An injection moulding shop needs a swing-arm sprue picker on each of its smaller presses. Today an operator opens the guard and pulls the sprue by hand, or the sprue drops among the parts. The picker reaches into the open mould, grips a sprue about 8 mm thick, pulls it free, lifts it out and drops it beside the press. It must tell the press whether it holds the sprue.

The shop runs three shifts in warm, dusty air and does its own repairs. Worn parts should be catalogue items or come off with hand tools. For a mould change, one person must be able to move the picker aside without tools and without unbolting it. The raised arm must not fall when the air fails, the mould must not close on the arm, and one wiring fault must not defeat the stop.

The maker is a machine builder with its own machining and sheet-metal shop. No single tool may cost more than about €8,000.

| Need | Target or limit |
|---|---|
| Vertical stroke; stroke along the press axis | 650 mm; 120 mm |
| Swing | set from 50 to 90° to either side |
| Turn of the gripped sprue | 90° |
| Load at the jaws | 1 kg |
| Speed, vertical; swing | 1,300 mm/s; 150°/s |
| Pull on the sprue at 0.5 MPa | at least 100 N |
| Height above the platen | at most 1,650 mm |
| Mass, for two fitters to lift | at most 45 kg |
| Supplies | air 0.4 to 0.6 MPa, G1/4; 230 V, 25 W |
| Platen threads | six M10, two rows 140 mm apart, at 0, 55 and 90 mm along each row |
| Output and cost | 800 a year; €1,500 to make, €2,800 to buy |

---

**What the mould asks of the arm**

1. *The hard case is a jam, not the payload.* The load is 1 kg, but a sprue that won't let go stalls the stroke along the press axis (the kick) with the arm right down. The jaw tips are then 1,035 mm below the swing axis. I size the structure for that stall at 0.6 MPa.

2. *Air drives every axis.* Each motion runs between two ends, which are fixed or set at a mould change. Four electric axes with drives would take most of the €1,500, and the shop couldn't repair them. Cylinders between adjustable stops do the same work.

3. *The arm is one stage.* A telescopic arm would stand lower but needs a second guide and a transfer belt. With one stage, the cable chain's bend is the highest point, at about 1,460 mm. The limit is 1,650, so the simpler arm stays.

**Swinging to either side with one cylinder**

4. *A 40 mm cylinder turns a slotted crank.* The alternative is a rack and pinion. To reach the same torque from this bore it needs a pinion of 70 mm radius, which is a special gear to replace, and at 50° it uses little more than half its stroke. In the crank, the pin moves along the slot, so every setting uses nearly the whole 100 mm stroke. Moving the pin across the centre reverses the swing. The slot is an arc of 270 mm radius about the cylinder's pivot, so home stays upright at every setting.

5. *Absorbers end the swing, not the cylinder's caps.* Both sit in a post on a collar that is clamped round the head. For the other side the collar is turned over the top, and the absorbers are screwed in from the post's other face. At home the piston is 1 mm short of its cap, so air keeps pressing the crank on its stop. The outer stop takes an estimated 13 J, still to be tested, against 20 J.

6. *The shaft is C45 in two 6205 bearings.* A forward jam gives 158 N × 1.03 m, and the overhanging weight adds about 65 N m. That is 228 N m on the 25 mm seat: 228,000 / 1,534 mm³ = 149 MPa. Normalised C45 yields at about 305; the notch at the seat's shoulder is still to be worked out for repeated jams.

**Pulling the sprue without racking the carriage**

7. *Two 20 mm hardened rods, 160 mm apart, guide the kick.* The cylinder's cross bar and the rear stop are clamped on the plain rods, so the stroke shifts by up to 56 mm back or 60 mm forward to suit the mould. Each rod has two ball bushes 75 mm apart. A stall puts 188 N × 1.035 m / (2 × 75 mm) = 1,300 N on a bush that bears 1,370 N standing. Less than about 72 mm apart, with the moving weight added, they would be overloaded, so the carriage's bosses run on behind it.

8. *The arm is a 32 mm square extrusion with a size 15 ball rail on it.* The rail moves and the two runner blocks stay in the carriage. A stall bends the profile at the lower block: 187 N m on about 3,800 mm³ is 50 MPa, with the rail's help left out, against about 170 at yield. The wrist pinion's 10 mm shaft is the most stressed section: 188 N × 197 mm / 98 mm³ = 377 MPa. Its heat treatment and fatigue strength must be settled before release. Tubes run inside.

9. *A spring-driven 8 mm pin holds the raised arm* under the head of a stud. A pilot-operated check valve holds the lowered one.

**Force on each axis at 0.5 MPa**

| Axis | Needs | Has |
|---|---|---|
| Swing, 90° out, arm extended | 4.7 kg at 0.45 m and 1 kg at 1.03 m: 31 N m | 628 N × 70.7 mm = 44 N m; 35 at 0.4 MPa |
| Kick, pulling | 100 N | 157 N; 126 at 0.4 MPa |
| Arm, lifting | 5.7 kg: 56 N | 132 N |
| Wrist | 1 kg held 50 mm off its axis: 0.5 N m | 100 N × 9 mm = 0.9 N m |

10. *The wrist is a 16 mm piston with rack teeth and an 18-tooth pinion.* It shares the swing's valve, so the sprue turns as the beam swings.

11. *A flat-sided wedge spreads two toothed jaws' tails.* Piston thrust less friction and spring is 91 N. Each jaw presses 91 / 2 / tan 20° × 22 / 38, or about 70 N after the jaw spring. A reed switch drops out just before the jaws are fully shut, so it tells a held sprue from an empty grip.

**Materials that suit 800 a year**

12. *No pressure dies.* They would break the €8,000 limit, so the large shapes are sand castings with 1.2° draft and 2 mm of machining stock. Upright, root bracket and carriage are A356. In iron the upright alone would gain more than 6 kg and use up the mass margin. The pedestal is cast iron and the crank ductile iron.

**Lines, valves and stops**

13. Five valves and a soft-start and dump valve sit in a sheet-metal box on the column's far side. A 28 mm conduit, 790 mm long, reaches the carriage at 90° to either side. A cable chain serves the arm. The four switches for kick, arm and gripper share one junction box on the carriage and one cable.

14. Two relays in series feed the valves, each held by its own stop channel. One channel switches the plus side and the other the minus side, so a short between them drops both. Two more relays report "mould area free" to the press.

    Another relay is to report "sprue held"; it isn't in the model yet. Empty jaws make the grip switch too on their way shut, which takes about 12.3 mm / 120 mm/s = 0.1 s. So the relay waits until 0.3 s after the grip valve is switched on, then follows the switch until the jaws let go. The press socket's 14 pins are enough: four for the press's stop and door, two each for the stop buttons, "mould area free" and "mould open", and four for "cycle start", "ejector free", "sprue held" and their common.

**Making**

- Sand cast and machined: pedestal, upright, root bracket, carriage, crank.
- Extruded, sawn and drilled: side members, arm profile.
- Milled from bar or plate: front plate, cross bar, stops, wrist body and caps, gripper body, jaws.
- Turned: swing shaft, spigot, studs, pins, pistons. The pinion is also hobbed.
- Laser-cut and bent: both boxes, lock bracket, chain guide.
- Bought: cylinders, valves, absorbers, rail, bushes, bearings, seals, switches, 24 V supply.

**Assembly and service**

1. Set the upright on the pedestal; fit spigot and swivel lever, then the control box and valve box.
2. Fit shaft and bearings, home stop and caps, swing cylinder, then the crank with its stop arm.
3. Build gripper and wrist on the bench.
4. Build the carriage with bushes, arm, cylinder, wrist, gripper, lock and chain.
5. Thread kick stop, carriage and cross bar on the rods; close the frame.
6. Slide the beam over the key on the shaft and clamp it.
7. Run tubes and leads; set stops and speeds; test for leaks.

Two turns of the swivel lever free the picker to turn aside. A jaw comes out after one clip and its pin.

**Check against the brief**

- Strokes 650 and 120 mm, swing 50 to 90° to either side, turn 90°: met, by cylinders of 650 and 125 mm, the pin at 16.5 to 3.2° in its slot, and 14.1 mm of rack on a 9 mm radius.
- Sprue 8 mm thick: met; the jaw tips open to 20 mm and shut until they meet.
- Load 1 kg: met at rest by the forces above at 0.5 MPa. At 0.4 MPa the swing has only 35 N m for 31, before friction, so that is to be tested, as is the grip while the arm brakes from full speed.
- Speeds: to be tested.
- Pull of 100 N: the kick gives 157 N. Whether the teeth hold that much with 70 N a jaw is to be tested. Even 100 N asks a grip coefficient of 0.71; if they slip, the gripper needs a larger piston.
- Height: met, about 1,460 mm.
- Mass: estimated at 35 to 39 kg, to be weighed.
- Air port and platen threads: met, by the filter's G1/4 and holes at 0, 55 and 90 mm in rows 140 mm apart. Mains power of 25 W: to be tested.
- Moving aside without tools: met, by the swivel lever; two turns draw its 3 mm cone back 4 mm.
- Telling the press about the sprue: not met yet; "sprue held" needs its relay and wiring added to the model, then to be tested before release with a sprue in the jaws, with none, and with the gripper's air off. The last may fail: with the jaws open the piston's magnet lies level with the switch, so jaws that get no air while their valve is on can read as a held sprue. So a second switch must be added to tell open jaws from a grip; the gripper's body has a slot for one, but the model has neither the switch nor its lead. The picker can also hold back "cycle start" until its switch sees the sprue, which is to be tested, but that alone doesn't tell the press why it waits.
- Worn parts: met; they are bought items or, like the jaws, come off with hand tools.
- Falling arm, mould interlock and stop circuit: provided for, to be tested.
- Three shifts in warm, dusty air: not shown. The control box's seams keep out only a 1 mm probe; its sealing and heat, and the life of guides and seals, must be worked out.
- Output, tools and cost: not costed, which must be done before release. Air drives, the single-stage arm, and castings and extrusions in place of dies serve it.

Weak spots still open: the ball bushes have only 3% in hand in a stall at 0.6 MPa, once the moving weight adds its 27 N to each, so they must be larger or farther apart. With the pin set for 90°, the cylinder holds home with 528 N × 19 mm = 10 N m, so about 10 N sideways at the lowered jaws can move the beam off its stop; it needs a latch or a stronger hold there, which the model lacks. The gripper springs work at every shot, and their life is to be tested.

design.py (build123d, millimetres) builds the pieces and their assembly, and ends with product, the parts list, where each made piece names the folder of its shop programs. Its other words: bodies: what moves as one, the first standing still; joins: how the copies of a body hold; joints: a tree, each at 0 in the pose drawn; stops: copies that meet at the end of a range; loops: pins that close a linkage; couples: gears, screws, belts and cables; followers: pushed along until they touch; springs: their two ends; cables: drawn only; order: each copy with the way it comes from, and how far; show: about six seconds of the product at work; stands: false if it is held, hung or bolted down; mounted: what a wall, door or bench holds; in_place: wound, tied or threaded where it sits; yearly: how many are made in a year; spec: the ratings, loads, sizes and flows of such a product; drives: what moves each axis; tools: tool points with their payload. Part 1 of 5:

FILE: design.py
"""Pneumatic swing-arm sprue picker: 650 mm arm, 120 mm kick, swing set from 50 to 90 degrees to either side, 90 degree wrist."""
import math
from functools import cache

from build123d import *


X, Y, Z = Vector(1, 0, 0), Vector(0, 1, 0), Vector(0, 0, 1)
CUT, KEEP = Mode.SUBTRACT, Mode.INTERSECT
LOW = (Align.CENTER, Align.CENTER, Align.MIN)
PITCH = {3: 0.5, 4: 0.7, 5: 0.8, 6: 1, 8: 1.25, 10: 1.5, 12: 1.75, 16: 2}
CLEAR = {3: 3.4, 4: 4.5, 5: 5.5, 6: 6.6, 8: 9, 10: 11}
COUNTERBORE = {3: 6.5, 4: 8, 5: 10, 6: 11, 8: 15}
G18, G18_PITCH, G14, G14_PITCH = 9.73, 0.907, 13.16, 1.337  # G1/8 and G1/4 ports
SEAT_OVER, PIN_UNDER, CLINCH_D = 0.01, 0.02, 5.4  # a bearing's seat over size, a dowel's hole under size, the hole of an M4 clinch nut
DRAFT, STOCK, CAST_R, LEAD = 1.2, 2, 2, 0.5  # castings' draft, machining stock and inside radius; lead-in chamfers

# Pedestal and swivel
FOOT_FRONT, FOOT_BACK, FOOT_W, FOOT_T, FOOT_CORNER = -110, 70, 170, 15, 43
FOOT_HOLES = [(x, y) for x in (-97, -42, -7) for y in (-70, 70)]  # M10 bolts into the platen, rows 140 apart
FOOT_HOLE_D = 12
COLUMN_L, COLUMN_W, COLUMN_R, WALL = 120, 100, 8, 7
SWIVEL_Z, SOCKET_T, SPIGOT_D, SPIGOT_FLANGE, SPIGOT_IN = 155, 30, 60, 76, 8  # swivel under the control box
SPIGOT_GROOVE_D, SPIGOT_GROOVE_W, SPIGOT_FLANGE_T = 56, 12, 8
SEAT_D, SEAT_PILOT, SEAT_DEEP = 10, 3, 5  # two 90 degree seats in the groove, for the lever's cone at home and aside
LEVER_STUD, LEVER_DOG, LEVER_CONE, LEVER_FREE = 32, 6.5, 3, 720  # two turns lift the cone out of its seat
SPIGOT_SCREWS = [(x, y) for x in (-13, 13) for y in (-13, 13)]
SWIVEL, STOP_R, STOP_PIN_D, STOP_SLOT_DEEP = 90, 40, 8, 8
LOCK_Z = SWIVEL_Z - SOCKET_T / 2
HOOK_Y, HOOK_Z, HOOK_W, HOOK_OUT, HOOK_BACK, HOOK_LIP, HOOK_T = -10, 96, 44, 26, 48, 24, 2
HOOK_SCREWS, HOOK_NOTCH = [(y, 40) for y in (-12, 12)], 16

# Upright and swing shaft
SWING_Z, SWING = 525, 50  # height of the swing axis; angle that the crank pin is set to
HEAD_FRONT, HEAD_BACK, HEAD_D, BASE_T = -61, 76, 82, 28
BEARING_D, BEARING_BORE, BEARING_W = 52, 25, 15  # 6205
CAP_D, CAP_BORE, CAP_T = 80, 44, 4
CAP_SCREWS = [(32 * math.cos(a), 32 * math.sin(a)) for a in (math.radians(45 + 90 * k) for k in range(4))]
WINDOW_Z, WINDOW_D = 305, 40  # cable way from the control box to the valves
LEAD_Z, LEAD_HOLE = 410, 12  # the home switch's lead leaves in the middle of the back wall, and so reaches either side
SHAFT_NOSE, SHAFT_D, SHAFT_COLLAR, CRANK_BORE = -132, 30, 33, 24
KEY_W, KEY_H, KEY_L, KEY_DEEP, KEYWAY_DEEP = 8, 7, 36, 4, 3.3  # DIN 6885 A
KEYS = [(-100, SHAFT_D), (100, CRANK_BORE)]
KEY_SCREW_X = 115  # a set screw in the crank bears on its key

# Swing drive: the slot is an arc about the cylinder's pivot, so home stays upright at every setting
CRANK_X, CRANK_T, CRANK_HUB, CRANK_BAND = 109, 12, 56, 38
CRANK_NOSE, END_WASHER_T = HEAD_BACK - CRANK_X - CRANK_T, 4
PIVOT_DROP, SLOT_R, SLOT_ANGLE, SLOT_W, PIN_D = 345, 270, 24, 12.1, 12
PIN_ANGLE, PIN_ANGLE_90 = 16.5, 3.2  # pin's place in the slot for 50 and for 90 degrees of swing
PIVOT_Z, PIVOT_PAD, LINK_X, EYE_W, BALL_W = SWING_Z - PIVOT_DROP, 62, 85, 20, 16
PIN_GRIP, PIVOT_SHOULDER = CRANK_X + CRANK_T - LINK_X + BALL_W / 2, LINK_X - EYE_W / 2 - 0.2 - PIVOT_PAD
PIN_HEAD, PIN_THREAD, PIN_RELIEF, PIN_WASHER = 8, (10, 18), (7.6, 3), (28, 4)  # diameter and length
STUD_FOOT, STUD_FOOT_RELIEF, STUD_NOSE, STUD_NOSE_RELIEF = (12, 15), (9.4, 3), (8, 10), (6.2, 2.5)

# Home stop: a collar on the head holds an absorber against the crank, before the swing's piston reaches its cap
HOME_SEAT, HOME_RING, HOME_T, HOME_PLAY, HOME_SPARE = 76, 100, 13.5, 0.1, 1  # the piston stays HOME_SPARE short of its cap
HOME_SCREW, HOME_LUG, HOME_STEP, HOME_SINK, WASHER_T = (-47, 24), (-55, -22), -40.5, 6, 1.6  # the clamp screw's washer lies whole on a milled step
POST_T, POST_EDGE, POST_PITCH, HOME_GAP = 22, 12, 30, 0.5
HOME_OVER = 212  # how far the collar turns over the top

# Outer stop: an arm clamped on the crank's hub meets a second absorber in the post, 1 to 2 mm before the piston reaches its other cap
OUT_SEAT, OUT_SHOULDER, OUT_RING, OUT_T, OUT_BLADE = 46, 54, 64, 26.5, 10
OUT_X, OUT_Z, OUT_REACH, OUT_HEAD, OUT_LEAN = 101, 24, 132, 12, 17  # the absorber's axis and its end stop; the arm's reach, its head within the axis, and its angle to the collar's arm there
OUT_SCREW, OUT_LUG = (-24, -32), -41
OUT_OVER, OUT_PARKED = 259, 256  # how far the arm turns on the hub, and where it is out of the way of the other settings

# Beam: x along it, y across, z up the arm
ROOT_X, ROOT_WEB, ROOT_END, ROOT_BOSS, ROOT_HALF, HUB_D, LUG_W, LUG_DROP = -67, 30, 49, 56, 20, 62, 44, 52
ROOT_CLAMPS = [(x, -38) for x in (-49, -17)]
SLIT = 2
ROD_Y, ROD_D, ROD_REAR, ROD_SEAT, ROD_SINK = 80, 20, -88, 4, 9
MEMBER_Y, MEMBER_H, MEMBER_DEEP, MEMBER_T, MEMBER_BEVEL = 130, 52, 24, 3, 4
FRONT_X, FRONT_T, FRONT_LIP, NOTCH_R, NOTCH_W, ARCH_R = -615, 20, 4, 23, 72, 46
MEMBER_SCREWS = [(x, z) for x in (-603, -107, -76) for z in (-15, 15)]
SCALE_X, SCALE_STEP, TICK_LENGTHS, TICK_DEEP = -520, 10, (16, 6), 0.3
TICKS = [(SCALE_X - ROOT_X + k * SCALE_STEP, TICK_LENGTHS[k % 5 > 0]) for k in range(41)]
ROD_L = ROD_REAR - (FRONT_X + FRONT_T - ROD_SEAT)
BAR_X, BAR_T, BAR_HALF, BAR_H, CLAMP_Y = -477, 20, 104, 36, 17  # cross bar; clamp screws stand CLAMP_Y outside the rods
COLLAR_T, CLAMP_BORE, STOP_BOLT_HEAD = 20, ROD_D + 0.06, 5.3
NOSE_HOLE, NOSE_NUT_H, RING_NUT_D, NUT_RECESS = 22.5, 8, 31, (32, 10)  # the cylinders are turned to suit their ports, and held by a nut on the nose
KICK, FRONT_DAMPER, REAR_DAMPER = 120, (-58, -22), (-86, -40)  # the front absorber is screwed back for the full kick

# Carriage and arm: x from the rail's seat
ARM_X, ARM_STROKE, ARM_TOP, ARM_END = -275, 650, 790, -134
CAR_FRONT, CAR_BACK, CAR_HALF, CAR_TOP, CAR_BOTTOM, CAR_SHELF, CAR_GAP, CAR_PAD = -46, 47, 64, 72, -77, 18, 21, 27
BOSS_D, BUSH_D, BUSH_L = 46, 32, 42  # LM20UU
BUSH_PITCH, BUSH_LIP = 75, 3
BUSHES = [(side * ROD_Y, x) for side in (-1, 1) for x in (0, BUSH_PITCH)]  # two ball bushes and a spacer on each rod
BOSS_BACK = CAR_FRONT + BUSH_PITCH + BUSH_L + BUSH_LIP  # the bosses run on behind the carriage
BUSH_SCREWS = [(side * (ROD_Y - 11), z) for side in (-1, 1) for z in (-17, 17)]
RAIL_W, RAIL_H, RAIL_WAIST, RAIL_L, BLOCK_H, BLOCK_L, BLOCK_W, BLOCK_GRID = 15, 15, 11, 900, 28, 61.4, 34, 26  # size 15 ball rail
RAIL_FLANK = -10.2  # the 45 degree flanks under the rail's head begin here
RAIL_SCREWS = [750 - 60 * k for k in range(15)]
BLOCKS = (-42, 42)  # two runner blocks
BLOCK_SCREWS = [(y * BLOCK_GRID / 2, at + z * BLOCK_GRID / 2) for at in BLOCKS for y in (-1, 1) for z in (-1, 1)]
PROFILE, PROFILE_WALL, PROFILE_FRONT, PROFILE_EXITS, PROFILE_EXIT_D, CABLE_HOLE = 32, 3, 6, (-104, -86), 12, 16
PROFILE_GROOVE = (2, 0.8)  # along both sides: width and depth
PROFILE_SCREWS = [(PROFILE / 2 + x, y) for x in (-11.5, 11.5) for y in (-11.5, 11.5)]
ARM_CYLINDER, CYLINDER_Z, PORT_RELIEF = (0, 40), CAR_BOTTOM + 11, (24, 12)  # room for the lower speed controller: diameter, and x of its floor
FLOAT_D, FLOAT_L, FLOAT_STUD, FLOAT_DEEP, ROD_NUT_H = 21, 28, 14, 10, 4  # floating joint on the arm's piston rod
COUPLING_D, COUPLING_L, COUPLING_T, COUPLING_SCREWS = 18, 15, 3, (-15, 15)  # floating coupling on the kick's, sunk in the carriage
CLIPS = {"wide": (40, 21, 9.5, (28, -30)), "narrow": (-36, 9, 8.5, (26, -26))}  # lines down and up the carriage's front: y, width, height, and z of each clip
CLIP_FOOT = 6.5
CLIP_SCREWS = [(y + w / 2 + CLIP_FOOT, z) for y, w, _, places in CLIPS.values() for z in places]
SPLITTER_X, SPLITTER_Z, SPLITTER_T = (12, 44), (31, 91), 16  # junction box of the carriage's four switches
SPLITTER_PORTS, SPLITTER_SCREWS = [(35, 39 + 14 * k) for k in range(4)], [(18, 40), (18, 63)]
DOWN_DAMPER, DOWN_STOP_Z, UP_DAMPER, UP_SENSOR_Z = (15, -38), 130, (-10, -38), -108
STOP_Z, STOP_FINGER, STOP_H, STOP_FRONT = 580, 10, 26, -29  # stroke stop, set for 450 mm
STOP_SCREWS, STOP_LIP, STOP_NECK, STOP_HEAD, STOP_FLOOR = (3, -9), -8.6, RAIL_WAIST + 0.6, RAIL_W + 1, -RAIL_H - 0.35
STOP_FLANK = RAIL_FLANK - (STOP_HEAD - RAIL_WAIST) / 2 + 0.04  # root of its dovetail lips
GIB_T, GIB_SEAT, GIB_FLOOR = 4, 1, -RAIL_H - 4.3
TOP_T, PLATE_T, RING_RECESS = 6, 10, 14
LOCK_STUD, LOCK_PIN_Z, LOCK_PIN_D, LOCK_STROKE, LOCK_BODY, LOCK_L = (28, -42), -125, 8, 10, 32, 45
LOCK_GRID = [(x, y) for x in (-11, 11) for y in (-11, 11)]
LOCK_SCREWS = [(LOCK_STUD[0] + x, LOCK_PIN_Z + z) for x, z in LOCK_GRID]
LOCK_PLATE_T, LOCK_EAR_X, LOCK_THREAD, LOCK_COLLAR = 4, -12, 15.5, (16, 4)
LOCK_PLATE_SCREWS, BRACE_SCREWS = [(x, -63) for x in (3, 24)], [(-7, z) for z in (-106, -118)]
BRACKET_SCREWS = [(x, z) for x in (5, 27) for z in (40, 63)]
SHEET, COVER = 2, 1.2

# Cable chain and conduit
CHAIN_X, CHAIN_W, CHAIN_INSIDE, CHAIN_SPLIT, CHAIN_H, CHAIN_PIN, CHAIN_EYE = PROFILE / 2, 38, 31, 17.2, 22, 7, 14
CHAIN_PITCH, CHAIN_TURN, CHAIN_LINKS, CHAIN_LEG, CHAIN_FREE = 25, 20, 34, 24, 28  # angle of a link in the bend; links in all and in the fixed leg; angle that a link allows
CHAIN_GAP = CHAIN_PITCH / math.tan(math.radians(CHAIN_TURN / 2))
CHAIN_END_Z = ARM_TOP + TOP_T + CHAIN_EYE - (CHAIN_LEG - 2) * CHAIN_PITCH
GUIDE_Z, GUIDE_TOP, GUIDE_W, GUIDE_DEEP = 135, 325, 44, 24
GUIDE_Y = -CHAIN_GAP - CHAIN_H / 2 - 0.5 - SHEET
CHAIN_SCREWS = [(CHAIN_X + x, CHAIN_END_Z - 37) for x in (-9, 9)]
CONDUIT_D, CONDUIT_HOLE, CONDUIT_X, CONDUIT_Y, CONDUIT_Z, CONDUIT_T = 28, 32.5, -22, 102, 95, 3
CONDUIT_SCREWS = [(CONDUIT_X + x, z) for x in (-12, 12) for z in (40, 63)]

# Wrist: rack and pinion, about its output axis
WRIST_X, WRIST_Z, WRIST_H, WRIST_FRONT, WRIST_BACK, WRIST_HALF, WRIST_LIP = 3, ARM_END - PLATE_T, 50, -20, 28, 30, 3
WRIST, WRIST_MODULE, WRIST_TEETH, WRIST_FACE = 90, 1, 18, 14
RACK_D, RACK_X, RACK_Z, RACK_SEAL = 16, 14, -24, 20.5
CORD, LIP_H, GROOVE_W, GROOVE_DEEP = 1.5, 2.55, 3, 3  # O-rings of the covers; lip seals of the pistons, and their grooves from the bore
RACK_TRAVEL = math.radians(WRIST) * WRIST_MODULE * WRIST_TEETH / 2
SEAL_RECESS, SEAL_DEEP, WRIST_CAP_T = 21, 1.15, 8
RACK_L = 2 * (WRIST_HALF + SEAL_DEEP) - RACK_TRAVEL
WRIST_BEARING, WRIST_SHAFT, WRIST_BEARING_W, WRIST_STUB, WRIST_MOUTH = 22, 10, 6, 19, 18  # 6900
TOP_BEARING, TOP_BEARING_W, WRIST_PASSAGE = 26, 8, 23  # 6000; the lower bearing drops clear through the passage to its own seat
WRIST_SEAT, TOP_SEAT, WRIST_JOURNAL = WRIST_BEARING + SEAT_OVER, TOP_BEARING + SEAT_OVER, WRIST_SHAFT + 0.005  # H7, so that the outer rings slide in; k5
WRIST_SCREWS, WRIST_SINK = [(x, y) for x in (-13, -1) for y in (-22, 22)], 8
WRIST_RECESS, WRIST_RECESS_Z = (34, 9, 3), -12  # in its front: length, height, depth
WRIST_CAP_SCREWS = [(x, z) for x in (-9, 9) for z in (-12, 12)]

# Gripper: z from the top of its body
TOOL_Z, TOOL_H, GRIP_W, GRIP_T, GRIP_H = WRIST_Z - WRIST_H - 2, 26, 32, 26, 62
GRIP_BORE, GRIP_BORE_DEEP, GRIP_ROD, GRIP_STEP, GRIP_RECESS, GRIP_VENT = 18, 44, 12, 16, 22, 2  # piston, cone and springs
GRIP_MOUTH, GRIP_MOUTH_DEEP = GRIP_BORE + 1, 10  # lets the piston's seal pass the air port
GRIP_SLOT, GRIP_SLOT_AT = (28, 4, 2.5), (-10, -30)  # for a second switch: length, width, depth
GRIP_SCREWS = [(x, y) for x in (-9, 9) for y in (-12, 12)]
CHEEK_T, CHEEK_END = 3, -125
CHEEK_SCREWS = [(y, -GRIP_H + GRIP_STEP / 2) for y in (-11, 11)]
CHEEK_PINS, CHEEK_PIN = [(y, -78) for y in (-11, 11)], 3
JAW_Y, JAW_Z, JAW_OPEN, JAW_W, JAW_L, JAW_TAIL, JAW_PIN, JAW_HUB = 8, -115, 12, 19.6, 48, (-1.2, 22), 5, 13
JAW_TIP, JAW_TIP_R, JAW_KNEE, JAW_BEVEL = 4.5, 4, (5.5, -16), 2  # its back rises from the tip to the knee, between two bevels
JAW_PARALLEL, JAW_FACE, JAW_BACK = 5, -3.8, -5.5  # opened so far, the faces are parallel on an 8 mm sprue; shut, the tips meet
ROLLER_D, ROLLER_W, ROLLER_PIN, CONE_ANGLE, CONE_TIP = 8, 7, 3, 20, 0.3
JAW_SPRING_Z, JAW_SPRING_D, JAW_SPRING_DEEP = -13, 6, 6
TOOTH_PITCH, JAW_TOOTH, JAW_RELIEF, ROLLER_SLOT = 3, 1.4, (2.8, -24), ROLLER_W + 0.4
JAW_TEETH, JAW_FURROWS = [TOOTH_PITCH * (k + 0.5) - JAW_L for k in range(6)], [TOOTH_PITCH * (k - 2.5) for k in range(6)]  # grooves across and along leave pointed teeth
PISTON_NOSE, PISTON_HEAD, PISTON_END, MAGNET = 11, 10, -67, (8, 5)
MAGNET_SEAT = (MAGNET[0] + 0.05, SEAL_DEEP + PISTON_NOSE + (PISTON_HEAD + MAGNET[1]) / 2)
CONE_D, CONE_THREAD, CONE_RELIEF, TOMMY_D, TOMMY_Z = 11.8, (6, 7), (4.6, 2), 3, -4.5
CLIP_GROOVE, CLIP_T, JAW_PIN_HEAD = (4, 0.8), 0.7, (8, 1.5)  # DIN 6799 clip

# Control box on the near side, valve box on the far side
BOX_X0, BOX_X1, BOX_Y, BOX_Z0, BOX_Z1, BOX_TAB, BOX_R = -60, 47, -112, 198, 485, 13, 4
BOX_MID, BOX_GAP = (BOX_X0 + BOX_X1) / 2, 0.3  # its seams keep out a 1 mm probe
BOX_SCREWS = [(-43, 491), (-27, 491), (37, 491), (-38, 222), (-40, 300)]
BOX_SIDE_SCREWS, BOX_UNDER_SCREWS, BOX_UNDER_Y = (240, 450), (-22, 9), -101
ROCKER_AT, TOGGLE_AT, STOP_AT, BUZZER_AT = (-22, 458), (20, 455), (27, 393), (-16, 397)
TOGGLE_SCREWS = [(TOGGLE_AT[0] + x, TOGGLE_AT[1] + z) for x in (-16, 16) for z in (-15, 15)]
BUZZER_SCREWS = [(BUZZER_AT[0] + x, BUZZER_AT[1] + z) for x in (-22, 22) for z in (-24, 24)]
SOCKETS, SOCKET_Y, SOCKET_D = (-38, -6.5, 25), -89, 20  # mains, press and hand controller; their plugs pass the pedestal when it is swivelled
SUPPLY_AT, SUPPLY_SIZE, SUPPLY_SCREWS = (0, 256), (51, 78, 28), (-27.5, 27.5)
BOARD_Z, BOARD_W, BOARD_H, BOARD_T, BOARD_R, STANDOFF = 403, 90, 150, 1.6, 2, 8
BOARD_HOLES = [(x, y) for x in (-40, 40) for y in (-70, 0, 70)]
GROMMET_D = 30
EARTH_X, EARTH_Y, EARTH_Z, EARTH_WASHER, LUG_T, LUG_BARREL = 30, -92, 316, 0.8, 0.75, 3.3  # earth studs in the box and its cover, on faces masked from the paint
FUSE_Y, FUSE_Z, FUSE_D = -95, 350, 12  # mains fuse in the cover's rear wall
VALVE_X, VALVE_Y, VALVE_Z0, VALVE_Z1, VALVE_BEVEL = 58, 170, 260, 545, 42
TRAY_SCREWS, TRAY_SINK = [(x, z) for x in (-36, 36) for z in (278, 490)], 6.8
VALVE_COVER_SCREWS = (330, 510)
GLAND_AT, TRAY_EXIT = (-30, 142), (106, 306)
MANIFOLD_Z, MANIFOLD_L, MANIFOLD_W, MANIFOLD_T, VALVE_H = 400, 100, 58, 22, 27  # valves and filter
VALVES, VALVE_PORT = [38 - 19 * k for k in range(5)], 9.5  # swing and wrist, kick, arm, grip, lock
MANIFOLD_SCREWS = [(x, MANIFOLD_Z + z) for x in (-44, 44) for z in (-12, 12)]
DUMP_Z, DUMP_HALF, DUMP_PORT = 518, 15, 20
DUMP_SCREWS = [(k * 10, DUMP_Z + k * 9) for k in (-1, 1)]
FILTER_AT, FILTER_OUT, FILTER_SCREWS = (146, 306), 27, (-10, 10)

# Round air cylinders: bore, stroke, barrel, cap, cap length, length less stroke, nose, its length, rod, rod to its thread, thread, its length
SWING_CYLINDER = (40, 100, 41.6, 46, 22, 80, 30, 16, 16, 20 - HOME_SPARE, 12, 26)
ROD_PITCH = 1.25  # M8 and M12 x 1.25
KICK_CYLINDER = (20, 125, 23, 27, 16, 75, 22, 20, 8, 24, 8, 20)  # ISO 6432 nose
LIFT_CYLINDER = (20, ARM_STROKE, 21.3, 27, 16, 82, 22, 20, 8, 24, 8, 20)
SWING_EYE, KICK_OUT = 14, 124
# Shock absorbers: thread, body length, stroke, cap, its length, nut across flats, nut height
SMALL_DAMPER = (14, 76, 15, 12, 10, 19, 5)
LARGE_DAMPER = (20, 100, 30, 18, 14, 26, 7)
DIAL_L = 8


def turned(point, degrees):
    a = math.radians(degrees)
    return point[0] * math.cos(a) - point[1] * math.sin(a), point[0] * math.sin(a) + point[1] * math.cos(a)


def slot_point(degrees):
    """A point (y, z) of the crank's slot, from the swing axis."""
    y, z = turned((0, SLOT_R), degrees)
    return y, z - PIVOT_DROP


def roller_at(opening):
    y, z = turned(JAW_TAIL, opening - JAW_PARALLEL)
    return JAW_Y + y, JAW_Z + z


def cone_apex(opening):
    """Height of the apex of the cone's flanks when they touch the rollers."""
    y, z = roller_at(opening)
    a = math.radians(CONE_ANGLE)
    return z + ROLLER_D / 2 / math.sin(a) - y / math.tan(a)


GRIP_STROKE = cone_apex(JAW_OPEN) - cone_apex(0)
PIN_Y, PIN_Z = turned(slot_point(PIN_ANGLE), -SWING)
LINK_LEAN = math.degrees(math.atan2(-PIN_Y, PIN_Z + PIVOT_DROP))
SWING_OUT = math.hypot(PIN_Y, PIN_Z + PIVOT_DROP) - SLOT_R
HOME_Y, HOME_SLOT_Z = turned(slot_point(-SLOT_ANGLE), SLOT_ANGLE)  # the slot's far end at home, along and across the collar's arm
HOME_X, HOME_Z = CRANK_X + CRANK_T / 2, HOME_SLOT_Z + CRANK_BAND / 2  # where the crank's edge meets the absorber
POST_SCREWS, OUT_Y = (HOME_Y - POST_PITCH - 3, HOME_Y + 3), HOME_Y - POST_PITCH / 2


# ---------------------------------------------------------------- features
def at(point, way, across=None):
    """A place whose z points along way."""
    way = Vector(way)
    return Plane(point, x_dir=across or (Y if abs(way.X) > 0.9 else X), z_dir=way).location


def block(x0, x1, y0, y1, z0, z1, mode=Mode.ADD):
    with Locations(((x0 + x1) / 2, (y0 + y1) / 2, (z0 + z1) / 2)):
        Box(abs(x1 - x0), abs(y1 - y0), abs(z1 - z0), mode=mode)


def boss(points, way, d, length, mode=Mode.ADD):
    with Locations(*[at(p, way) for p in points]):
        Cylinder(d / 2, length, align=LOW, mode=mode)


def hole(points, way, d, depth, lead=0):
    boss(points, way, d, depth, CUT)
    if lead:
        with Locations(*[at(p, way) for p in points]):
            Cone(d / 2 + lead, d / 2, lead, align=LOW, mode=CUT)


def tapped(points, way, d, depth):
    """A blind tapped hole; its drill goes three pitches deeper."""
    hole(points, way, d, depth)
    hole(points, way, d - PITCH[d], depth + 3 * PITCH[d])


def counterbored(points, way, d, depth, sink):
    hole(points, way, CLEAR[d], depth)
    hole(points, way, COUNTERBORE[d], sink)


def outline(plane, points, radius=0):
    """A polygon with rounded corners; a third number of a point is its own radius."""
    with BuildSketch(plane) as sketch:
        with BuildLine():
            Polyline(*[p[:2] for p in points], close=True)
        make_face()
        for p in points:
            if r := p[2] if len(p) > 2 else radius:
                fillet(sketch.vertices().sort_by_distance((*p[:2], 0))[0], r)
    return sketch.sketch


def inside_corners(solid):
    """The edges along which two faces meet in a hollow corner."""
    sides = {}
    for face in solid.faces():
        for edge in face.edges():
            sides.setdefault(edge, []).append(face.normal_at(edge @ 0.5))
    return [edge for edge, n in sides.items() if len(n) == 2 and n[0].dot(n[1]) < 0.9 and solid.is_inside(edge @ 0.5 + (n[0] - n[1]).normalized() * 0.05)]


def mirrored(points):
    return [*points, *[(-p[0], *p[1:]) for p in reversed(points) if p[0]]]


def lathe(points):
    """Revolves a half section (radius, z) about z."""
    revolve(outline(Plane.XZ, points), Axis.Z)


def steps(z, *lengths, bore=0):
    """The half section of a stepped shaft from z upward: (diameter, length, chamfer below, chamfer above)."""
    points = [(bore / 2, z)]
    for d, length, below, above in ((*s, 0, 0)[:4] for s in lengths):
        points += [(d / 2 - below, z), (d / 2, z + below), (d / 2, z + length - above), (d / 2 - above, z + length)]
        z += length
    return list(dict.fromkeys([*points, (bore / 2, z)]))


def hexagon(z, flats, height, mode=Mode.ADD):
    with BuildSketch(Plane.XY.offset(z)) as sketch:
        RegularPolygon(flats / 2, 6, major_radius=False)
    extrude(sketch.sketch, height, mode=mode)


def folded(plane, path, t, start, end, radius=None):
    """A bent strip: path is its middle line in the plane, and it runs from start to end along the plane's normal."""
    r, sides = radius or t, {1: [], -1: []}
    ways = [(Vector(b) - Vector(a)).normalized() for a, b in zip(path, path[1:])]
    for p, u, v in zip(path, [ways[0], *ways], [*ways, ways[-1]]):
        left, turn = Z.cross(u + v) / (1 + u.dot(v)), u.cross(v).Z
        for side, points in sides.items():
            q = Vector(p) + left * (side * t / 2)
            points.append((q.X, q.Y, 0 if abs(turn) < 1e-6 else r if turn * side > 0 else r + t))
    extrude(outline(plane.offset(start), sides[1] + sides[-1][::-1]), end - start, dir=plane.z_dir)


XZ = Plane((0, 0, 0), x_dir=X, z_dir=-Y)  # sketch in x and z, extruded toward -y


# ---------------------------------------------------------------- pedestal and upright
COLUMN_GROW = 2 * (SWIVEL_Z - FOOT_T) * math.tan(math.radians(DRAFT))


def pedestal_outside():
    half, grow = FOOT_W / 2, COLUMN_GROW
    foot = [(FOOT_FRONT, -half, 10), (FOOT_BACK - FOOT_CORNER, -half, 10), (FOOT_BACK, FOOT_CORNER - half, 10)]
    with BuildPart() as part:
        extrude(outline(Plane.XY.offset(-STOCK), foot + [(x, -y, r) for x, y, r in reversed(foot)]), FOOT_T + STOCK, dir=Z, taper=DRAFT)
        with BuildSketch(Plane.XY.offset(FOOT_T)):
            RectangleRounded(COLUMN_L + grow, COLUMN_W + grow, COLUMN_R + grow / 2)
        extrude(amount=SWIVEL_Z - FOOT_T + STOCK, taper=DRAFT)
        top = part.faces().filter_by(Plane.XY).sort_by(Axis.Z)[1]
        fillet(top.inner_wires()[0].edges(), 3)
    return part.part


def pedestal_core():
    """The room inside, with its prints under the sole and through the swivel's bore."""
    with BuildPart() as part:
        with BuildSketch(Plane.XY.offset(-STOCK)) as sole:
            RectangleRounded(COLUMN_L + COLUMN_GROW - 2 * WALL + 2, COLUMN_W + COLUMN_GROW - 2 * WALL + 2, COLUMN_R + 2)
        extrude(amount=SWIVEL_Z - SOCKET_T, taper=DRAFT + 0.3)
        fillet(part.edges().group_by(Axis.Z)[-1], 4)
        extrude(sole.sketch, -20, taper=5)
        with BuildSketch(Plane.XY.offset(SWIVEL_Z - SOCKET_T - STOCK)):
            Circle(SPIGOT_D / 2 - 3)
        extrude(amount=SOCKET_T + 20, taper=2)
    return part.part


def hook_place():
    lean = (SWIVEL_Z - HOOK_Z) * math.tan(math.radians(DRAFT))
    return Pos(-COLUMN_L / 2 - lean, HOOK_Y, HOOK_Z) * Rot(0, DRAFT, 0)


def make_pedestal():
    under = SWIVEL_Z - SOCKET_T
    with BuildPart() as part:
        add(pedestal_outside())
        add(pedestal_core(), mode=CUT)
        block(-200, 200, -200, 200, 0, SWIVEL_Z, KEEP)
        hole([(x, y, FOOT_T) for x, y in FOOT_HOLES], -Z, FOOT_HOLE_D, FOOT_T)
        hole([(0, 0, SWIVEL_Z)], -Z, SPIGOT_D, SOCKET_T + STOCK, 1)
        hole([(0, 0, under)], -Z, SPIGOT_FLANGE + 2, 2 * STOCK)  # seat of the spigot's flange
        with BuildSketch(Plane.XY.offset(SWIVEL_Z)):
            SlotArc(Edge.make_three_point_arc(*[turned((STOP_R, 0), 135 + SWIVEL * k / 2) for k in range(3)]), STOP_PIN_D + 0.2)
        extrude(amount=-STOP_SLOT_DEEP, mode=CUT)  # the stop pin's way
        hole([(0, COLUMN_W, LOCK_Z)], -Y, 16, COLUMN_W - 20)
        place = hook_place()
        hole([(place * Pos(0, y, z)).position for y, z in HOOK_SCREWS], place.x_axis.direction, 4, 9)
        hole([(place * Pos(0, y, z)).position for y, z in HOOK_SCREWS], place.x_axis.direction, 4 - PITCH[4], 11.1)
    return part.part


def spigot_seats():
    """Each seat's mouth in the groove's floor, and the way out of it."""
    return [(out * SPIGOT_GROOVE_D / 2 - Z * (SPIGOT_IN + SOCKET_T / 2), out) for out in (Y, X)]


def make_spigot():
    """Origin at its top. It goes in from below, and its flange keeps the upright down."""
    land = (SOCKET_T - SPIGOT_GROOVE_W) / 2
    with BuildPart() as part:
        bottom = -(SPIGOT_IN + SOCKET_T + 0.1 + SPIGOT_FLANGE_T)
        lathe(steps(bottom, (SPIGOT_FLANGE, SPIGOT_FLANGE_T, LEAD), (SPIGOT_D - 0.05, land + 0.1), (SPIGOT_GROOVE_D, SPIGOT_GROOVE_W), (SPIGOT_D - 0.05, land + SPIGOT_IN, 0, 1)))
        counterbored([(x, y, bottom) for x, y in SPIGOT_SCREWS], Z, 8, -bottom, 9.1)
        with Locations(*[at(point, out) for point, out in spigot_seats()]):
            CounterSinkHole(SEAT_PILOT / 2, SEAT_D / 2, SEAT_DEEP, counter_sink_angle=90)
    return part.part


def make_hook():
    """Takes the hand controller."""
    t = HOOK_T
    with BuildPart() as part:
        folded(XZ, [(-t / 2, HOOK_BACK), (-t / 2, t / 2), (t / 2 - HOOK_OUT, t / 2), (t / 2 - HOOK_OUT, HOOK_LIP)], t, -HOOK_W / 2, HOOK_W / 2)
        fillet(part.edges().filter_by(Axis.X).filter_by(lambda e: e.center().Z > HOOK_LIP - 1), 5)
        hole([(-HOOK_OUT, 0, HOOK_LIP)], X, HOOK_NOTCH, t)
        hole([(0, y, z) for y, z in HOOK_SCREWS], -X, CLEAR[4], t)
    return part.part


def arch(radius, z0):
    """The upright seen along x: straight sides and a round top."""
    with BuildSketch(Plane.YZ) as sketch:
        with Locations((0, SWING_Z)):
            Circle(radius)
        with Locations((0, (SWING_Z + z0) / 2)):
            Rectangle(2 * radius, SWING_Z - z0)
    return sketch.sketch


def wedge_plan(x0, x1, half, radius=0):
    """A plan whose end faces lean in from the parting at y = 0."""
    lean = half * math.tan(math.radians(DRAFT))
    return [(x0, 0, 0), (x0 + lean, -half, radius), (x1 - lean, -half, radius), (x1, 0, 0), (x1 - lean, half, radius), (x0 + lean, half, radius)]


@cache
def upright_outside():
    half, r = COLUMN_L / 2, COLUMN_W / 2
    with BuildPart() as barrel:
        boss([(-100, 0, SWING_Z)], X, HEAD_D, 200)
        extrude(outline(Plane.XY, wedge_plan(HEAD_FRONT - STOCK - 1, HEAD_BACK + STOCK + 1, r)), 2 * SWING_Z, dir=Z, mode=KEEP)
    with BuildPart() as pad:
        boss([(0, 0, PIVOT_Z)], X, 32, 100)
        extrude(outline(Plane.XY, wedge_plan(0, PIVOT_PAD + STOCK, r)), SWING_Z, dir=Z, mode=KEEP)
    with BuildPart() as part:
        extrude(outline(Plane.XY, wedge_plan(-half, half, r, COLUMN_R)), 2 * SWING_Z, dir=Z)
        extrude(arch(r, 0), 100, both=True, mode=KEEP)
        lean = 2 * r * math.tan(math.radians(DRAFT))
        extrude(outline(Plane.YZ, mirrored([(0, SWIVEL_Z - STOCK - 1), (2 * r, SWIVEL_Z - STOCK - 1 + lean), (2 * r, -1)])), 100, both=True, mode=CUT)
        add(barrel.part)
        add(pad.part)
        fillet([e for e in inside_corners(part.solid()) if e.center().X > 0], CAST_R)
    return part.part


@cache
def upright_core():
    """The room inside, with its prints through the bearing bore and the two cable windows."""
    half, r = COLUMN_L / 2 - WALL, COLUMN_W / 2 - WALL
    with BuildPart() as part:
        extrude(outline(Plane.XY.offset(SWIVEL_Z + BASE_T + 14), wedge_plan(-half, half, r, 5)), SWING_Z, dir=Z)
        extrude(arch(r, 0), 100, both=True, mode=KEEP)
        with BuildSketch(Plane.XY.offset(SWIVEL_Z + BASE_T)):
            with Locations((-8, 0)):
                RectangleRounded(2 * half - 18, 2 * r - 1, 5)
        extrude(amount=15)
        fillet(part.edges().group_by(Axis.Z)[0], CAST_R)
        boss([(HEAD_FRONT + BEARING_W + 4, 0, SWING_Z)], -X, HEAD_D - 6, 40, CUT)
        boss([(-100, 0, SWING_Z)], X, BEARING_D - 6, 215)
        boss([(0, 0, SWING_Z)], X, BEARING_D + 6, HEAD_BACK - BEARING_W - 4)
        boss([(0, -r - 30, WINDOW_Z)], Y, WINDOW_D, 2 * r + 60)
    return part.part


def make_upright():
    side = COLUMN_W / 2
    with BuildPart() as part:
        add(upright_outside())
        add(upright_core(), mode=CUT)
        block(HEAD_FRONT, HEAD_BACK, -100, 100, SWIVEL_Z, 2 * SWING_Z, KEEP)
        hole([(PIVOT_PAD, 0, PIVOT_Z)], X, 34, 10)
        with BuildSketch(Plane((HEAD_BACK, 0, SWING_Z), x_dir=Y, z_dir=X)):
            Circle(HOME_RING / 2)
            Circle((HOME_SEAT - 0.05) / 2, mode=CUT)
        extrude(amount=-HOME_T - 2 * HOME_PLAY, mode=CUT)  # seat of the stop collar
        hole([(HEAD_FRONT, 0, SWING_Z)], X, BEARING_D, HEAD_BACK - HEAD_FRONT, 1)
        hole([(HEAD_BACK, 0, SWING_Z)], -X, BEARING_D, 2, 1)
        tapped([(HEAD_FRONT, y, SWING_Z + z) for y, z in CAP_SCREWS], X, 4, 10)
        tapped([(HEAD_BACK, y, SWING_Z + z) for y, z in CAP_SCREWS], -X, 4, 10)
        tapped([(PIVOT_PAD, 0, PIVOT_Z)], -X, 12, 21)
        hole([(0, 0, SWIVEL_Z)], Z, SPIGOT_D, SPIGOT_IN, 1)
        hole([(x, y, SWIVEL_Z) for x, y in SPIGOT_SCREWS], Z, 8, BASE_T + 1)
        hole([(*turned((STOP_R, 0), 135), SWIVEL_Z)], Z, STOP_PIN_D - PIN_UNDER, 13, LEAD)
        hole([(COLUMN_L / 2, 0, LEAD_Z)], -X, LEAD_HOLE, WALL + 1)
        hole([(x, -side, z) for x, z in BOX_SCREWS], Y, 5, WALL + 1)
        hole([(x, side, z) for x, z in TRAY_SCREWS], -Y, 5, WALL + 1)
    return part.part


# ---------------------------------------------------------------- swing
def make_swing_shaft():
    """Along z, which lies along the beam; the keyways face +y."""
    end, seat = CRANK_X + CRANK_T - 0.5, BEARING_BORE + SEAT_OVER
    with BuildPart() as part:
        lathe(steps(SHAFT_NOSE, (SHAFT_D - 0.02, ROOT_X - SHAFT_NOSE, 1), (SHAFT_COLLAR, HEAD_FRONT - ROOT_X), (seat, BEARING_W + 1, 0, 0.25),
                    (seat - 0.5, HEAD_BACK - HEAD_FRONT - 2 * BEARING_W - 2), (seat, BEARING_W + 0.5, 0.25, 0.5), (CRANK_BORE - 0.02, end - HEAD_BACK + 0.5, 0, 1)))
        for z, d in KEYS:
            with BuildSketch(Plane((0, d / 2 - KEY_DEEP, z), x_dir=Z, z_dir=Y)):
                SlotOverall(KEY_L + 0.2, KEY_W)
            extrude(amount=KEY_H, mode=CUT)
        tapped([(0, 0, end)], -Z, 8, 19)
    return part.part


def ring(d, bore, length, edge=0.3):
    with BuildPart() as part:
        Cylinder(d / 2, length, align=LOW)
        Cylinder(bore / 2, length, align=LOW, mode=CUT)
        if edge:
            chamfer(part.edges().filter_by(GeomType.CIRCLE), edge)
    return part.part


def make_bearing_spacer():
    return ring(32, BEARING_BORE + 1, HEAD_BACK - HEAD_FRONT - 2 * BEARING_W, LEAD)


def make_bearing_cap():
    with BuildPart() as part:
        add(ring(CAP_D, CAP_BORE, CAP_T, 0))
        with Locations(*[(x, y, CAP_T) for x, y in CAP_SCREWS]):
            CounterSinkHole(CLEAR[4] / 2, 4.6, counter_sink_angle=90)
    return part.part


def make_end_washer():
    return ring(36, CLEAR[8], END_WASHER_T, 0)


def cast_crank():
    """Origin on the swing axis at its rear face, which is the parting."""
    back = Plane.YZ.offset(STOCK)
    with BuildPart() as part:
        with BuildSketch(back):
            SlotArc(Edge.make_three_point_arc(*[slot_point(SLOT_ANGLE * k) for k in (-1, 0, 1)]), CRANK_BAND)
            add(outline(Plane.XY, mirrored([(24, 4, 0), (48, -52, 60), (112, -83, 0), (100, -96, 0), (30, -76, 0)])))
            Circle(CRANK_HUB / 2 + 1)
        extrude(amount=-CRANK_T - 2 * STOCK, taper=DRAFT)
        with BuildSketch(back):
            Circle(OUT_SEAT / 2 + STOCK + 1)
        extrude(amount=CRANK_NOSE - 2 * STOCK, taper=DRAFT)
        front = Plane.YZ.offset(-CRANK_T - STOCK)
        extrude(outline(front, mirrored([(0, -31, 0), (29, -27, 3), (38, -45, 0), (48, -55, 3), (0, -52, 0)])), 7, dir=X, taper=5, mode=CUT)  # sunk web
        fillet(inside_corners(part.solid()), CAST_R)
    return part.part


def make_crank():
    nose = CRANK_NOSE
    with BuildPart() as part:
        add(cast_crank())
        block(nose, 0, -200, 200, -200, 200, KEEP)
        with BuildSketch(Plane.YZ.offset(-CRANK_T)):
            Circle(200)
            Circle(OUT_SHOULDER / 2, mode=CUT)
        extrude(amount=-40, mode=CUT)
        with BuildSketch(Plane.YZ.offset(-CRANK_T - STOCK)):
            Circle(CRANK_HUB / 2)
            Circle((OUT_SEAT - 0.05) / 2, mode=CUT)
        extrude(amount=-40, mode=CUT)  # seat of the stop arm
        with BuildSketch(Plane.YZ.offset(nose)):
            Circle(CRANK_HUB / 2)
            Circle(SHAFT_COLLAR / 2, mode=CUT)
        extrude(amount=CAP_T + 2, mode=CUT)  # bears on the inner ring only
        chamfer(part.edges().filter_by(GeomType.CIRCLE).filter_by(lambda e: abs(2 * e.radius - OUT_SEAT) < 0.1).sort_by(Axis.X)[0], LEAD)
        hole([(nose, 0, 0)], X, CRANK_BORE, -nose, LEAD)
        block(nose, 0, -KEY_W / 2, KEY_W / 2, 0, CRANK_BORE / 2 + KEYWAY_DEEP, CUT)
        hole([(KEY_SCREW_X - CRANK_X - CRANK_T, 0, 0)], Z, 6, CRANK_HUB / 2 + 1)
        with BuildSketch(Plane.YZ):
            SlotArc(Edge.make_three_point_arc(*[slot_point(SLOT_ANGLE * k) for k in (-1, 0, 1)]), SLOT_W)
        extrude(amount=-CRANK_T, mode=CUT)
    return part.part


def flats(z0, z1, across):
    for side in (-1, 1):
        block(side * across / 2, side * across, -across, across, z0, z1, CUT)


def make_crank_pin():
    """Origin under its head."""
    with BuildPart() as part:
        lathe(steps(-PIN_HEAD, (20, PIN_HEAD, 1), (PIN_D - 0.03, PIN_GRIP - 3.5, 0, LEAD), PIN_RELIEF, (*PIN_THREAD, 0, 1.2)))
        flats(-PIN_HEAD, 0, 17)
    return part.part


def make_pin_spacer():
    """Its flange bridges the crank's slot, as the washer does behind."""
    with BuildPart() as part:
        lathe(steps(0, (20, CRANK_X - LINK_X - BALL_W / 2 - 5, LEAD), (PIN_WASHER[0], 5, LEAD, LEAD), bore=PIN_D + 0.2))
    return part.part


def make_pivot_stud():
    """Origin at the shoulder that bears on the upright."""
    with BuildPart() as part:
        lathe(steps(-STUD_FOOT[1] - STUD_FOOT_RELIEF[1], (*STUD_FOOT, 1.3), STUD_FOOT_RELIEF, (24, PIVOT_SHOULDER, LEAD, LEAD), (PIN_D - 0.04, EYE_W + 0.4, 0, 0.3), STUD_NOSE_RELIEF, (*STUD_NOSE, 0, 1)))
        flats(0, PIVOT_SHOULDER, 21)
    return part.part


def make_stop_collar():
    """Origin on the swing axis at its rear face; its arm lies along y. The bearing cap keeps it on the head."""
    (y, top), (out, low), end = HOME_SCREW, HOME_LUG, HOME_Y + POST_EDGE
    with BuildPart() as part:
        with BuildSketch(Plane.YZ) as face:
            Circle(HOME_RING / 2)
            add(outline(Plane.XY, [(0, -30, 0), (HOME_Y - POST_PITCH - POST_EDGE, -POST_T / 2, 40), (end, -POST_T / 2, 2), (end, POST_T / 2, 2), (HOME_Y - POST_PITCH - POST_EDGE, POST_T / 2, 40), (0, 30, 0)]))
            fillet([v for v in face.vertices() if 0 < v.X < HOME_RING / 2], 12)
            add(outline(Plane.XY, [(out, top, 1), (out, low, 12), (-35, -35, 0), (-35, top, 0)]))
        extrude(amount=-HOME_T)
        block(-HOME_T, 0, out, HOME_STEP, top, HOME_RING / 2, CUT)
        hole([(0, 0, 0)], -X, HOME_SEAT, HOME_T, LEAD)
        block(-HOME_T, 0, out - 1, 0, -SLIT / 2, SLIT / 2, CUT)
        hole([(-HOME_T / 2, y, top)], -Z, 6, HOME_RING)
        hole([(-HOME_T / 2, y, top)], -Z, CLEAR[6], top)
        counterbored([(-HOME_T, w, 0) for w in POST_SCREWS], X, 6, HOME_T, HOME_SINK)
    return part.part


POST_THREADS = [(d, (x - HEAD_BACK + HOME_PLAY, y, -POST_T / 2)) for d, x, y in ((SMALL_DAMPER[0], HOME_X, HOME_Y), (SMALL_DAMPER[0], OUT_X, OUT_Y), (12, HOME_X, HOME_Y - POST_PITCH))]


def make_stop_post():
    """Origin as the collar's. For the swing to the other side, absorbers and switch are screwed in from its other face."""
    x = HOME_X - HEAD_BACK + HOME_PLAY
    with BuildPart() as part:
        extrude(outline(Plane.XY, [(0, HOME_Y - POST_PITCH - POST_EDGE, 0), (x + POST_EDGE, HOME_Y - POST_PITCH - POST_EDGE, 10), (x + POST_EDGE, HOME_Y + POST_EDGE, 10), (0, HOME_Y + POST_EDGE, 0)]), POST_T / 2, both=True)
        for d, place in POST_THREADS:
            hole([place], Z, d, POST_T)
        tapped([(0, y, 0) for y in POST_SCREWS], X, 6, 15)
    return part.part


def make_stop_arm():
    """Origin on the swing axis at the face that bears on the crank's shoulder; it lies along y. The bearing cap keeps it on the hub, and its head has a face for each side."""
    (y, z), (neck, tip) = OUT_SCREW, [turned((r, OUT_Z), -OUT_LEAN) for r in (OUT_Y - OUT_HEAD, OUT_REACH + OUT_HEAD)]
    with BuildPart() as part:
        with BuildSketch(Plane.YZ) as blade:
            add(outline(Plane.XY, [(0, z), (-y, z), (-y, y, 7), (*neck, 12), tip, (tip[0], -tip[1]), (neck[0], -neck[1], 12), turned((0, OUT_RING / 2), -12)]))
            Circle(OUT_REACH, mode=KEEP)
        extrude(blade.sketch, -OUT_BLADE)
        with BuildSketch(Plane.YZ) as hub:
            Circle(OUT_RING / 2)
            add(outline(Plane.XY, mirrored([(-y, 0, 0), (-y, OUT_LUG, 1)])))
            fillet([v for v in hub.vertices() if OUT_LUG / 1.5 < v.Y < -1 and abs(abs(v.X) + y) < 0.01], 6.5)
        extrude(hub.sketch, -OUT_T)
        hole([(-OUT_T, 0, 0)], X, OUT_SEAT, OUT_T)
        hole([(0, 0, 0)], -X, OUT_SEAT, 1, LEAD)
        block(-OUT_T, 0, -SLIT / 2, SLIT / 2, OUT_LUG, 0, CUT)
        hole([(-OUT_T / 2, y, z)], Y, 8, -2 * y)
        hole([(-OUT_T / 2, y, z)], Y, CLEAR[8], -y)
    return part.part

# ---------------------------------------------------------------- beam
def cast_root():
    """Origin on the swing axis at its rear face, which is the parting."""
    back, end = Plane.YZ.offset(STOCK), MEMBER_Y - MEMBER_T + STOCK + 1
    with BuildPart() as part:
        with BuildSketch(back):
            RectangleRounded(2 * ROD_Y, 2 * ROOT_HALF - 4, 4)
        extrude(amount=-ROOT_WEB - STOCK, taper=DRAFT)
        with BuildSketch(back):
            with Locations(*[(side * (end + ROD_Y - 24) / 2, 0) for side in (-1, 1)]):
                RectangleRounded(end - ROD_Y + 24, 2 * ROOT_HALF, 3)
        extrude(amount=-ROOT_END - STOCK, taper=DRAFT)
        with BuildSketch(back):
            with Locations((-ROD_Y, 0), (ROD_Y, 0)):
                Circle(ROOT_HALF + 1)
        extrude(amount=-ROOT_BOSS - 2 * STOCK, taper=DRAFT)
        with BuildSketch(back) as hub:
            Circle(HUB_D / 2)
            with Locations((0, -LUG_DROP / 2)):
                RectangleRounded(LUG_W, LUG_DROP, 6)
            fillet([v for v in hub.vertices() if -25 < v.Y < -15], 4)
        extrude(amount=SHAFT_NOSE - ROOT_X - 2 * STOCK, taper=DRAFT)
        fillet(inside_corners(part.solid()), CAST_R)
    return part.part


def make_root_bracket():
    end, nose = MEMBER_Y - MEMBER_T, SHAFT_NOSE - ROOT_X
    with BuildPart() as part:
        add(cast_root())
        block(nose, 0, -end, end, -100, 100, KEEP)
        hole([(-ROOT_BOSS, side * ROD_Y, 0) for side in (-1, 1)], -X, 2 * ROOT_HALF + 4, STOCK)
        hole([(nose, 0, 0)], X, SHAFT_D, -nose, LEAD)
        hole([(0, 0, 0)], -X, SHAFT_D, 2, 1)
        block(nose, 0, -KEY_W / 2, KEY_W / 2, 0, SHAFT_D / 2 + KEYWAY_DEEP, CUT)
        block(nose, 0, -SLIT / 2, SLIT / 2, -LUG_DROP - 1, 0, CUT)
        hole([(-ROOT_BOSS, side * ROD_Y, 0) for side in (-1, 1)], X, ROD_D, ROOT_BOSS + ROD_REAR - ROOT_X, 1)
        counterbored([(0, side * ROD_Y, 0) for side in (-1, 1)], -X, 8, ROOT_BOSS, ROD_SINK)
        hole([(x, -HUB_D / 2, z) for x, z in ROOT_CLAMPS], Y, 8, HUB_D)
        counterbored([(x, -HUB_D / 2, z) for x, z in ROOT_CLAMPS], Y, 8, HUB_D / 2, HUB_D / 2 - 14)
        for side in (-1, 1):
            tapped([(x - ROOT_X, side * end, z) for x, z in MEMBER_SCREWS[2:]], -side * Y, 5, 11)
    return part.part


def make_guide_rod():
    with BuildPart() as part:
        lathe(steps(0, (ROD_D, ROD_L, 1, 1)))
        tapped([(0, 0, 0)], Z, 8, 19)
        tapped([(0, 0, ROD_L)], -Z, 8, 19)
    return part.part


def member_section():
    """The side member's outline (y, z), from its outer face."""
    h, t, b = MEMBER_H / 2, MEMBER_T, MEMBER_BEVEL
    half = [(0, h - b - 1, 3), (b, h, 2), (MEMBER_DEEP, h, 0.8), (MEMBER_DEEP, h - t, 0.8), (b + 1, h - t, 0), (t, h - t - 2.5, 0)]
    return half + [(y, -z, r) for y, z, r in reversed(half)]


def make_side_member():
    """Origin on its outer face at the root end."""
    with BuildPart() as part:
        extrude(outline(Plane.YZ, member_section()), ROOT_X - FRONT_X - FRONT_LIP, dir=-X)
        hole([(x - ROOT_X, 0, z) for x, z in MEMBER_SCREWS], Y, CLEAR[5], MEMBER_T)
        for length in TICK_LENGTHS:  # the scale that the kick is set by
            with BuildSketch(Plane.XY.offset(-length / 2)):
                with Locations(*[(x, 0) for x, tick in TICKS if tick == length]):
                    Polygon((-TICK_DEEP, 0), (TICK_DEEP, 0), (0, TICK_DEEP), align=None)
            extrude(amount=length, mode=CUT)
    return part.part


def make_front_plate():
    """Origin on the swing axis at its front face. The kick cylinder passes under its arch."""
    h, b, inner = MEMBER_H / 2, MEMBER_BEVEL, MEMBER_Y - MEMBER_T
    with BuildPart() as part:
        with BuildSketch(Plane.YZ) as face:
            add(outline(Plane.XY, mirrored([(MEMBER_Y - b, h, 2), (MEMBER_Y, h - b - 1, 3), (MEMBER_Y, b + 1 - h, 3), (MEMBER_Y - b, -h, 2)])))
            Circle(ARCH_R)
            with Locations((0, -h - ARCH_R)):
                Rectangle(2 * ARCH_R, 2 * ARCH_R, mode=CUT)
            fillet([v for v in face.vertices() if abs(v.Y - h) < 0.01 and abs(v.X) < ARCH_R], 15)
            add(outline(Plane.XY, mirrored([(NOTCH_W / 2, -h - 1, 0), (NOTCH_R - 5, NOTCH_R, NOTCH_R - 3)])), mode=CUT)
            fillet([v for v in face.vertices() if abs(v.Y + h) < 0.01 and abs(v.X) < ARCH_R], 4)
        extrude(amount=FRONT_T)
        with BuildSketch(Plane.YZ.offset(FRONT_LIP)):  # the ends go into the side members
            for side in (-1, 1):
                y0, z = MEMBER_Y - MEMBER_DEEP - 8, h - MEMBER_T - 0.3
                add(outline(Plane.XY, [(side * y, w, r) for y, w, r in [(y0, h + 9, 0), (y0, z, 6.5), (inner, z, 6), (inner, -z, 6), (y0, -z, 6.5), (y0, -h - 9, 0), (MEMBER_Y + 1, -h - 9, 0), (MEMBER_Y + 1, h + 9, 0)]]))
        extrude(amount=FRONT_T, mode=CUT)
        hole([(FRONT_T, side * ROD_Y, 0) for side in (-1, 1)], -X, ROD_D, ROD_SEAT, LEAD)
        counterbored([(0, side * ROD_Y, 0) for side in (-1, 1)], X, 8, FRONT_T, ROD_SINK)
        for side in (-1, 1):
            tapped([(x - FRONT_X, side * inner, z) for x, z in MEMBER_SCREWS[:2]], -side * Y, 5, 11)
    return part.part


def rod_clamp(y, side, t):
    """A bore for a guide rod, slit outward, with a clamp screw from above."""
    hole([(0, y, 0)], X, CLAMP_BORE, t, LEAD)
    block(0, t, y, y + side * 40, -SLIT / 2, SLIT / 2, CUT)
    hole([(t / 2, y + side * CLAMP_Y, BAR_H / 2)], -Z, 6, BAR_H + 8)
    hole([(t / 2, y + side * CLAMP_Y, BAR_H / 2)], -Z, CLEAR[6], BAR_H / 2)


def make_cross_bar():
    h, (y, z) = BAR_H / 2, FRONT_DAMPER
    with BuildPart() as part:
        extrude(outline(Plane.YZ, [(-BAR_HALF, h, 2), (BAR_HALF, h, 2), (BAR_HALF, -h, 2), (y + 20, -h, 8), (y + 10, z - 13, 10), (y - 10, z - 13, 10), (y - 20, -h, 8), (-BAR_HALF, -h, 2)]), BAR_T, dir=X)
        for side in (-1, 1):
            rod_clamp(side * ROD_Y, side, BAR_T)
        hole([(0, 0, 0)], X, NOSE_HOLE, BAR_T)
        hole([(BAR_T, 0, 0)], -X, *NUT_RECESS)
        hole([(0, y, z)], X, SMALL_DAMPER[0], BAR_T)
    return part.part


def make_kick_stop():
    """Origin on its rod. It is clamped where the kick is to end, and the carriage's absorber meets a bolt in its tail."""
    h, out, (y, z) = BAR_H / 2, BAR_HALF - ROD_Y, (REAR_DAMPER[0] + ROD_Y, REAR_DAMPER[1])
    with BuildPart() as part:
        extrude(outline(Plane.YZ, [(-out, h, 2), (h, h, 17), (h, -12, 17), (y + 10, z - 9, 7), (y - 8, z - 9, 7), (y - 8, -h, 6.5), (-out, -h, 2)]), COLLAR_T, dir=X)
        rod_clamp(0, -1, COLLAR_T)
        hole([(0, y, z)], X, 8, COLLAR_T)
    return part.part


# ---------------------------------------------------------------- carriage and arm
def cast_carriage():
    """Parted at its front face, and hollow from the rear; the bosses and a strip of each wall stand out behind."""
    front, length = Plane.YZ.offset(CAR_FRONT - STOCK), CAR_BACK - CAR_FRONT + 2 * STOCK
    grow = STOCK + length * math.tan(math.radians(DRAFT))
    top, bottom, side, inner = CAR_TOP + grow, CAR_BOTTOM - grow, CAR_HALF + grow - 0.5, CAR_HALF - WALL
    with BuildPart() as part:
        with BuildSketch(front) as face:
            add(outline(Plane.XY, mirrored([(side, top), (side, bottom)]), 14))
            with Locations((-ROD_Y, 0), (ROD_Y, 0)):
                Circle(BOSS_D / 2 + 1)
            fillet([v for v in face.vertices() if abs(v.Y) < BOSS_D / 2 and abs(abs(v.X) - side) < 0.01], 6)
        extrude(amount=BOSS_BACK - CAR_FRONT + 2 * STOCK, taper=DRAFT)
        for up in (-1, 1):
            behind = [(CAR_BACK, 100, 0), (CAR_BACK, CAR_PAD - 1, 3), (BOSS_BACK + 10, CAR_PAD - 3, 0), (BOSS_BACK + 10, 100, 0)]
            extrude(outline(XZ, [(x, up * z, r) for x, z, r in behind]), 2 * ROD_Y, both=True, mode=CUT)
        gap, over, under = CAR_GAP + 2, CAR_TOP - CAR_SHELF + 2, CAR_BOTTOM + CAR_SHELF + 1
        room = mirrored([(gap, top + 9, 0), (gap, over, 3), (inner, over, 7), (inner, under, 7), (gap, under, 3), (gap, bottom - 9, 0)])
        extrude(outline(Plane.YZ.offset(CAR_BACK + STOCK), room), CAR_BACK + BLOCK_H, dir=-X, taper=1.5, mode=CUT)
        lean = (BOSS_BACK - CAR_BACK) * math.tan(math.radians(1.5))
        extrude(outline(Plane.XY, [(CAR_BACK + STOCK, -inner), (BOSS_BACK + STOCK, -inner - lean), (BOSS_BACK + STOCK, inner + lean), (CAR_BACK + STOCK, inner)]), BOSS_D, both=True, mode=CUT)
        fillet(inside_corners(part.solid()), CAST_R)
    return part.part
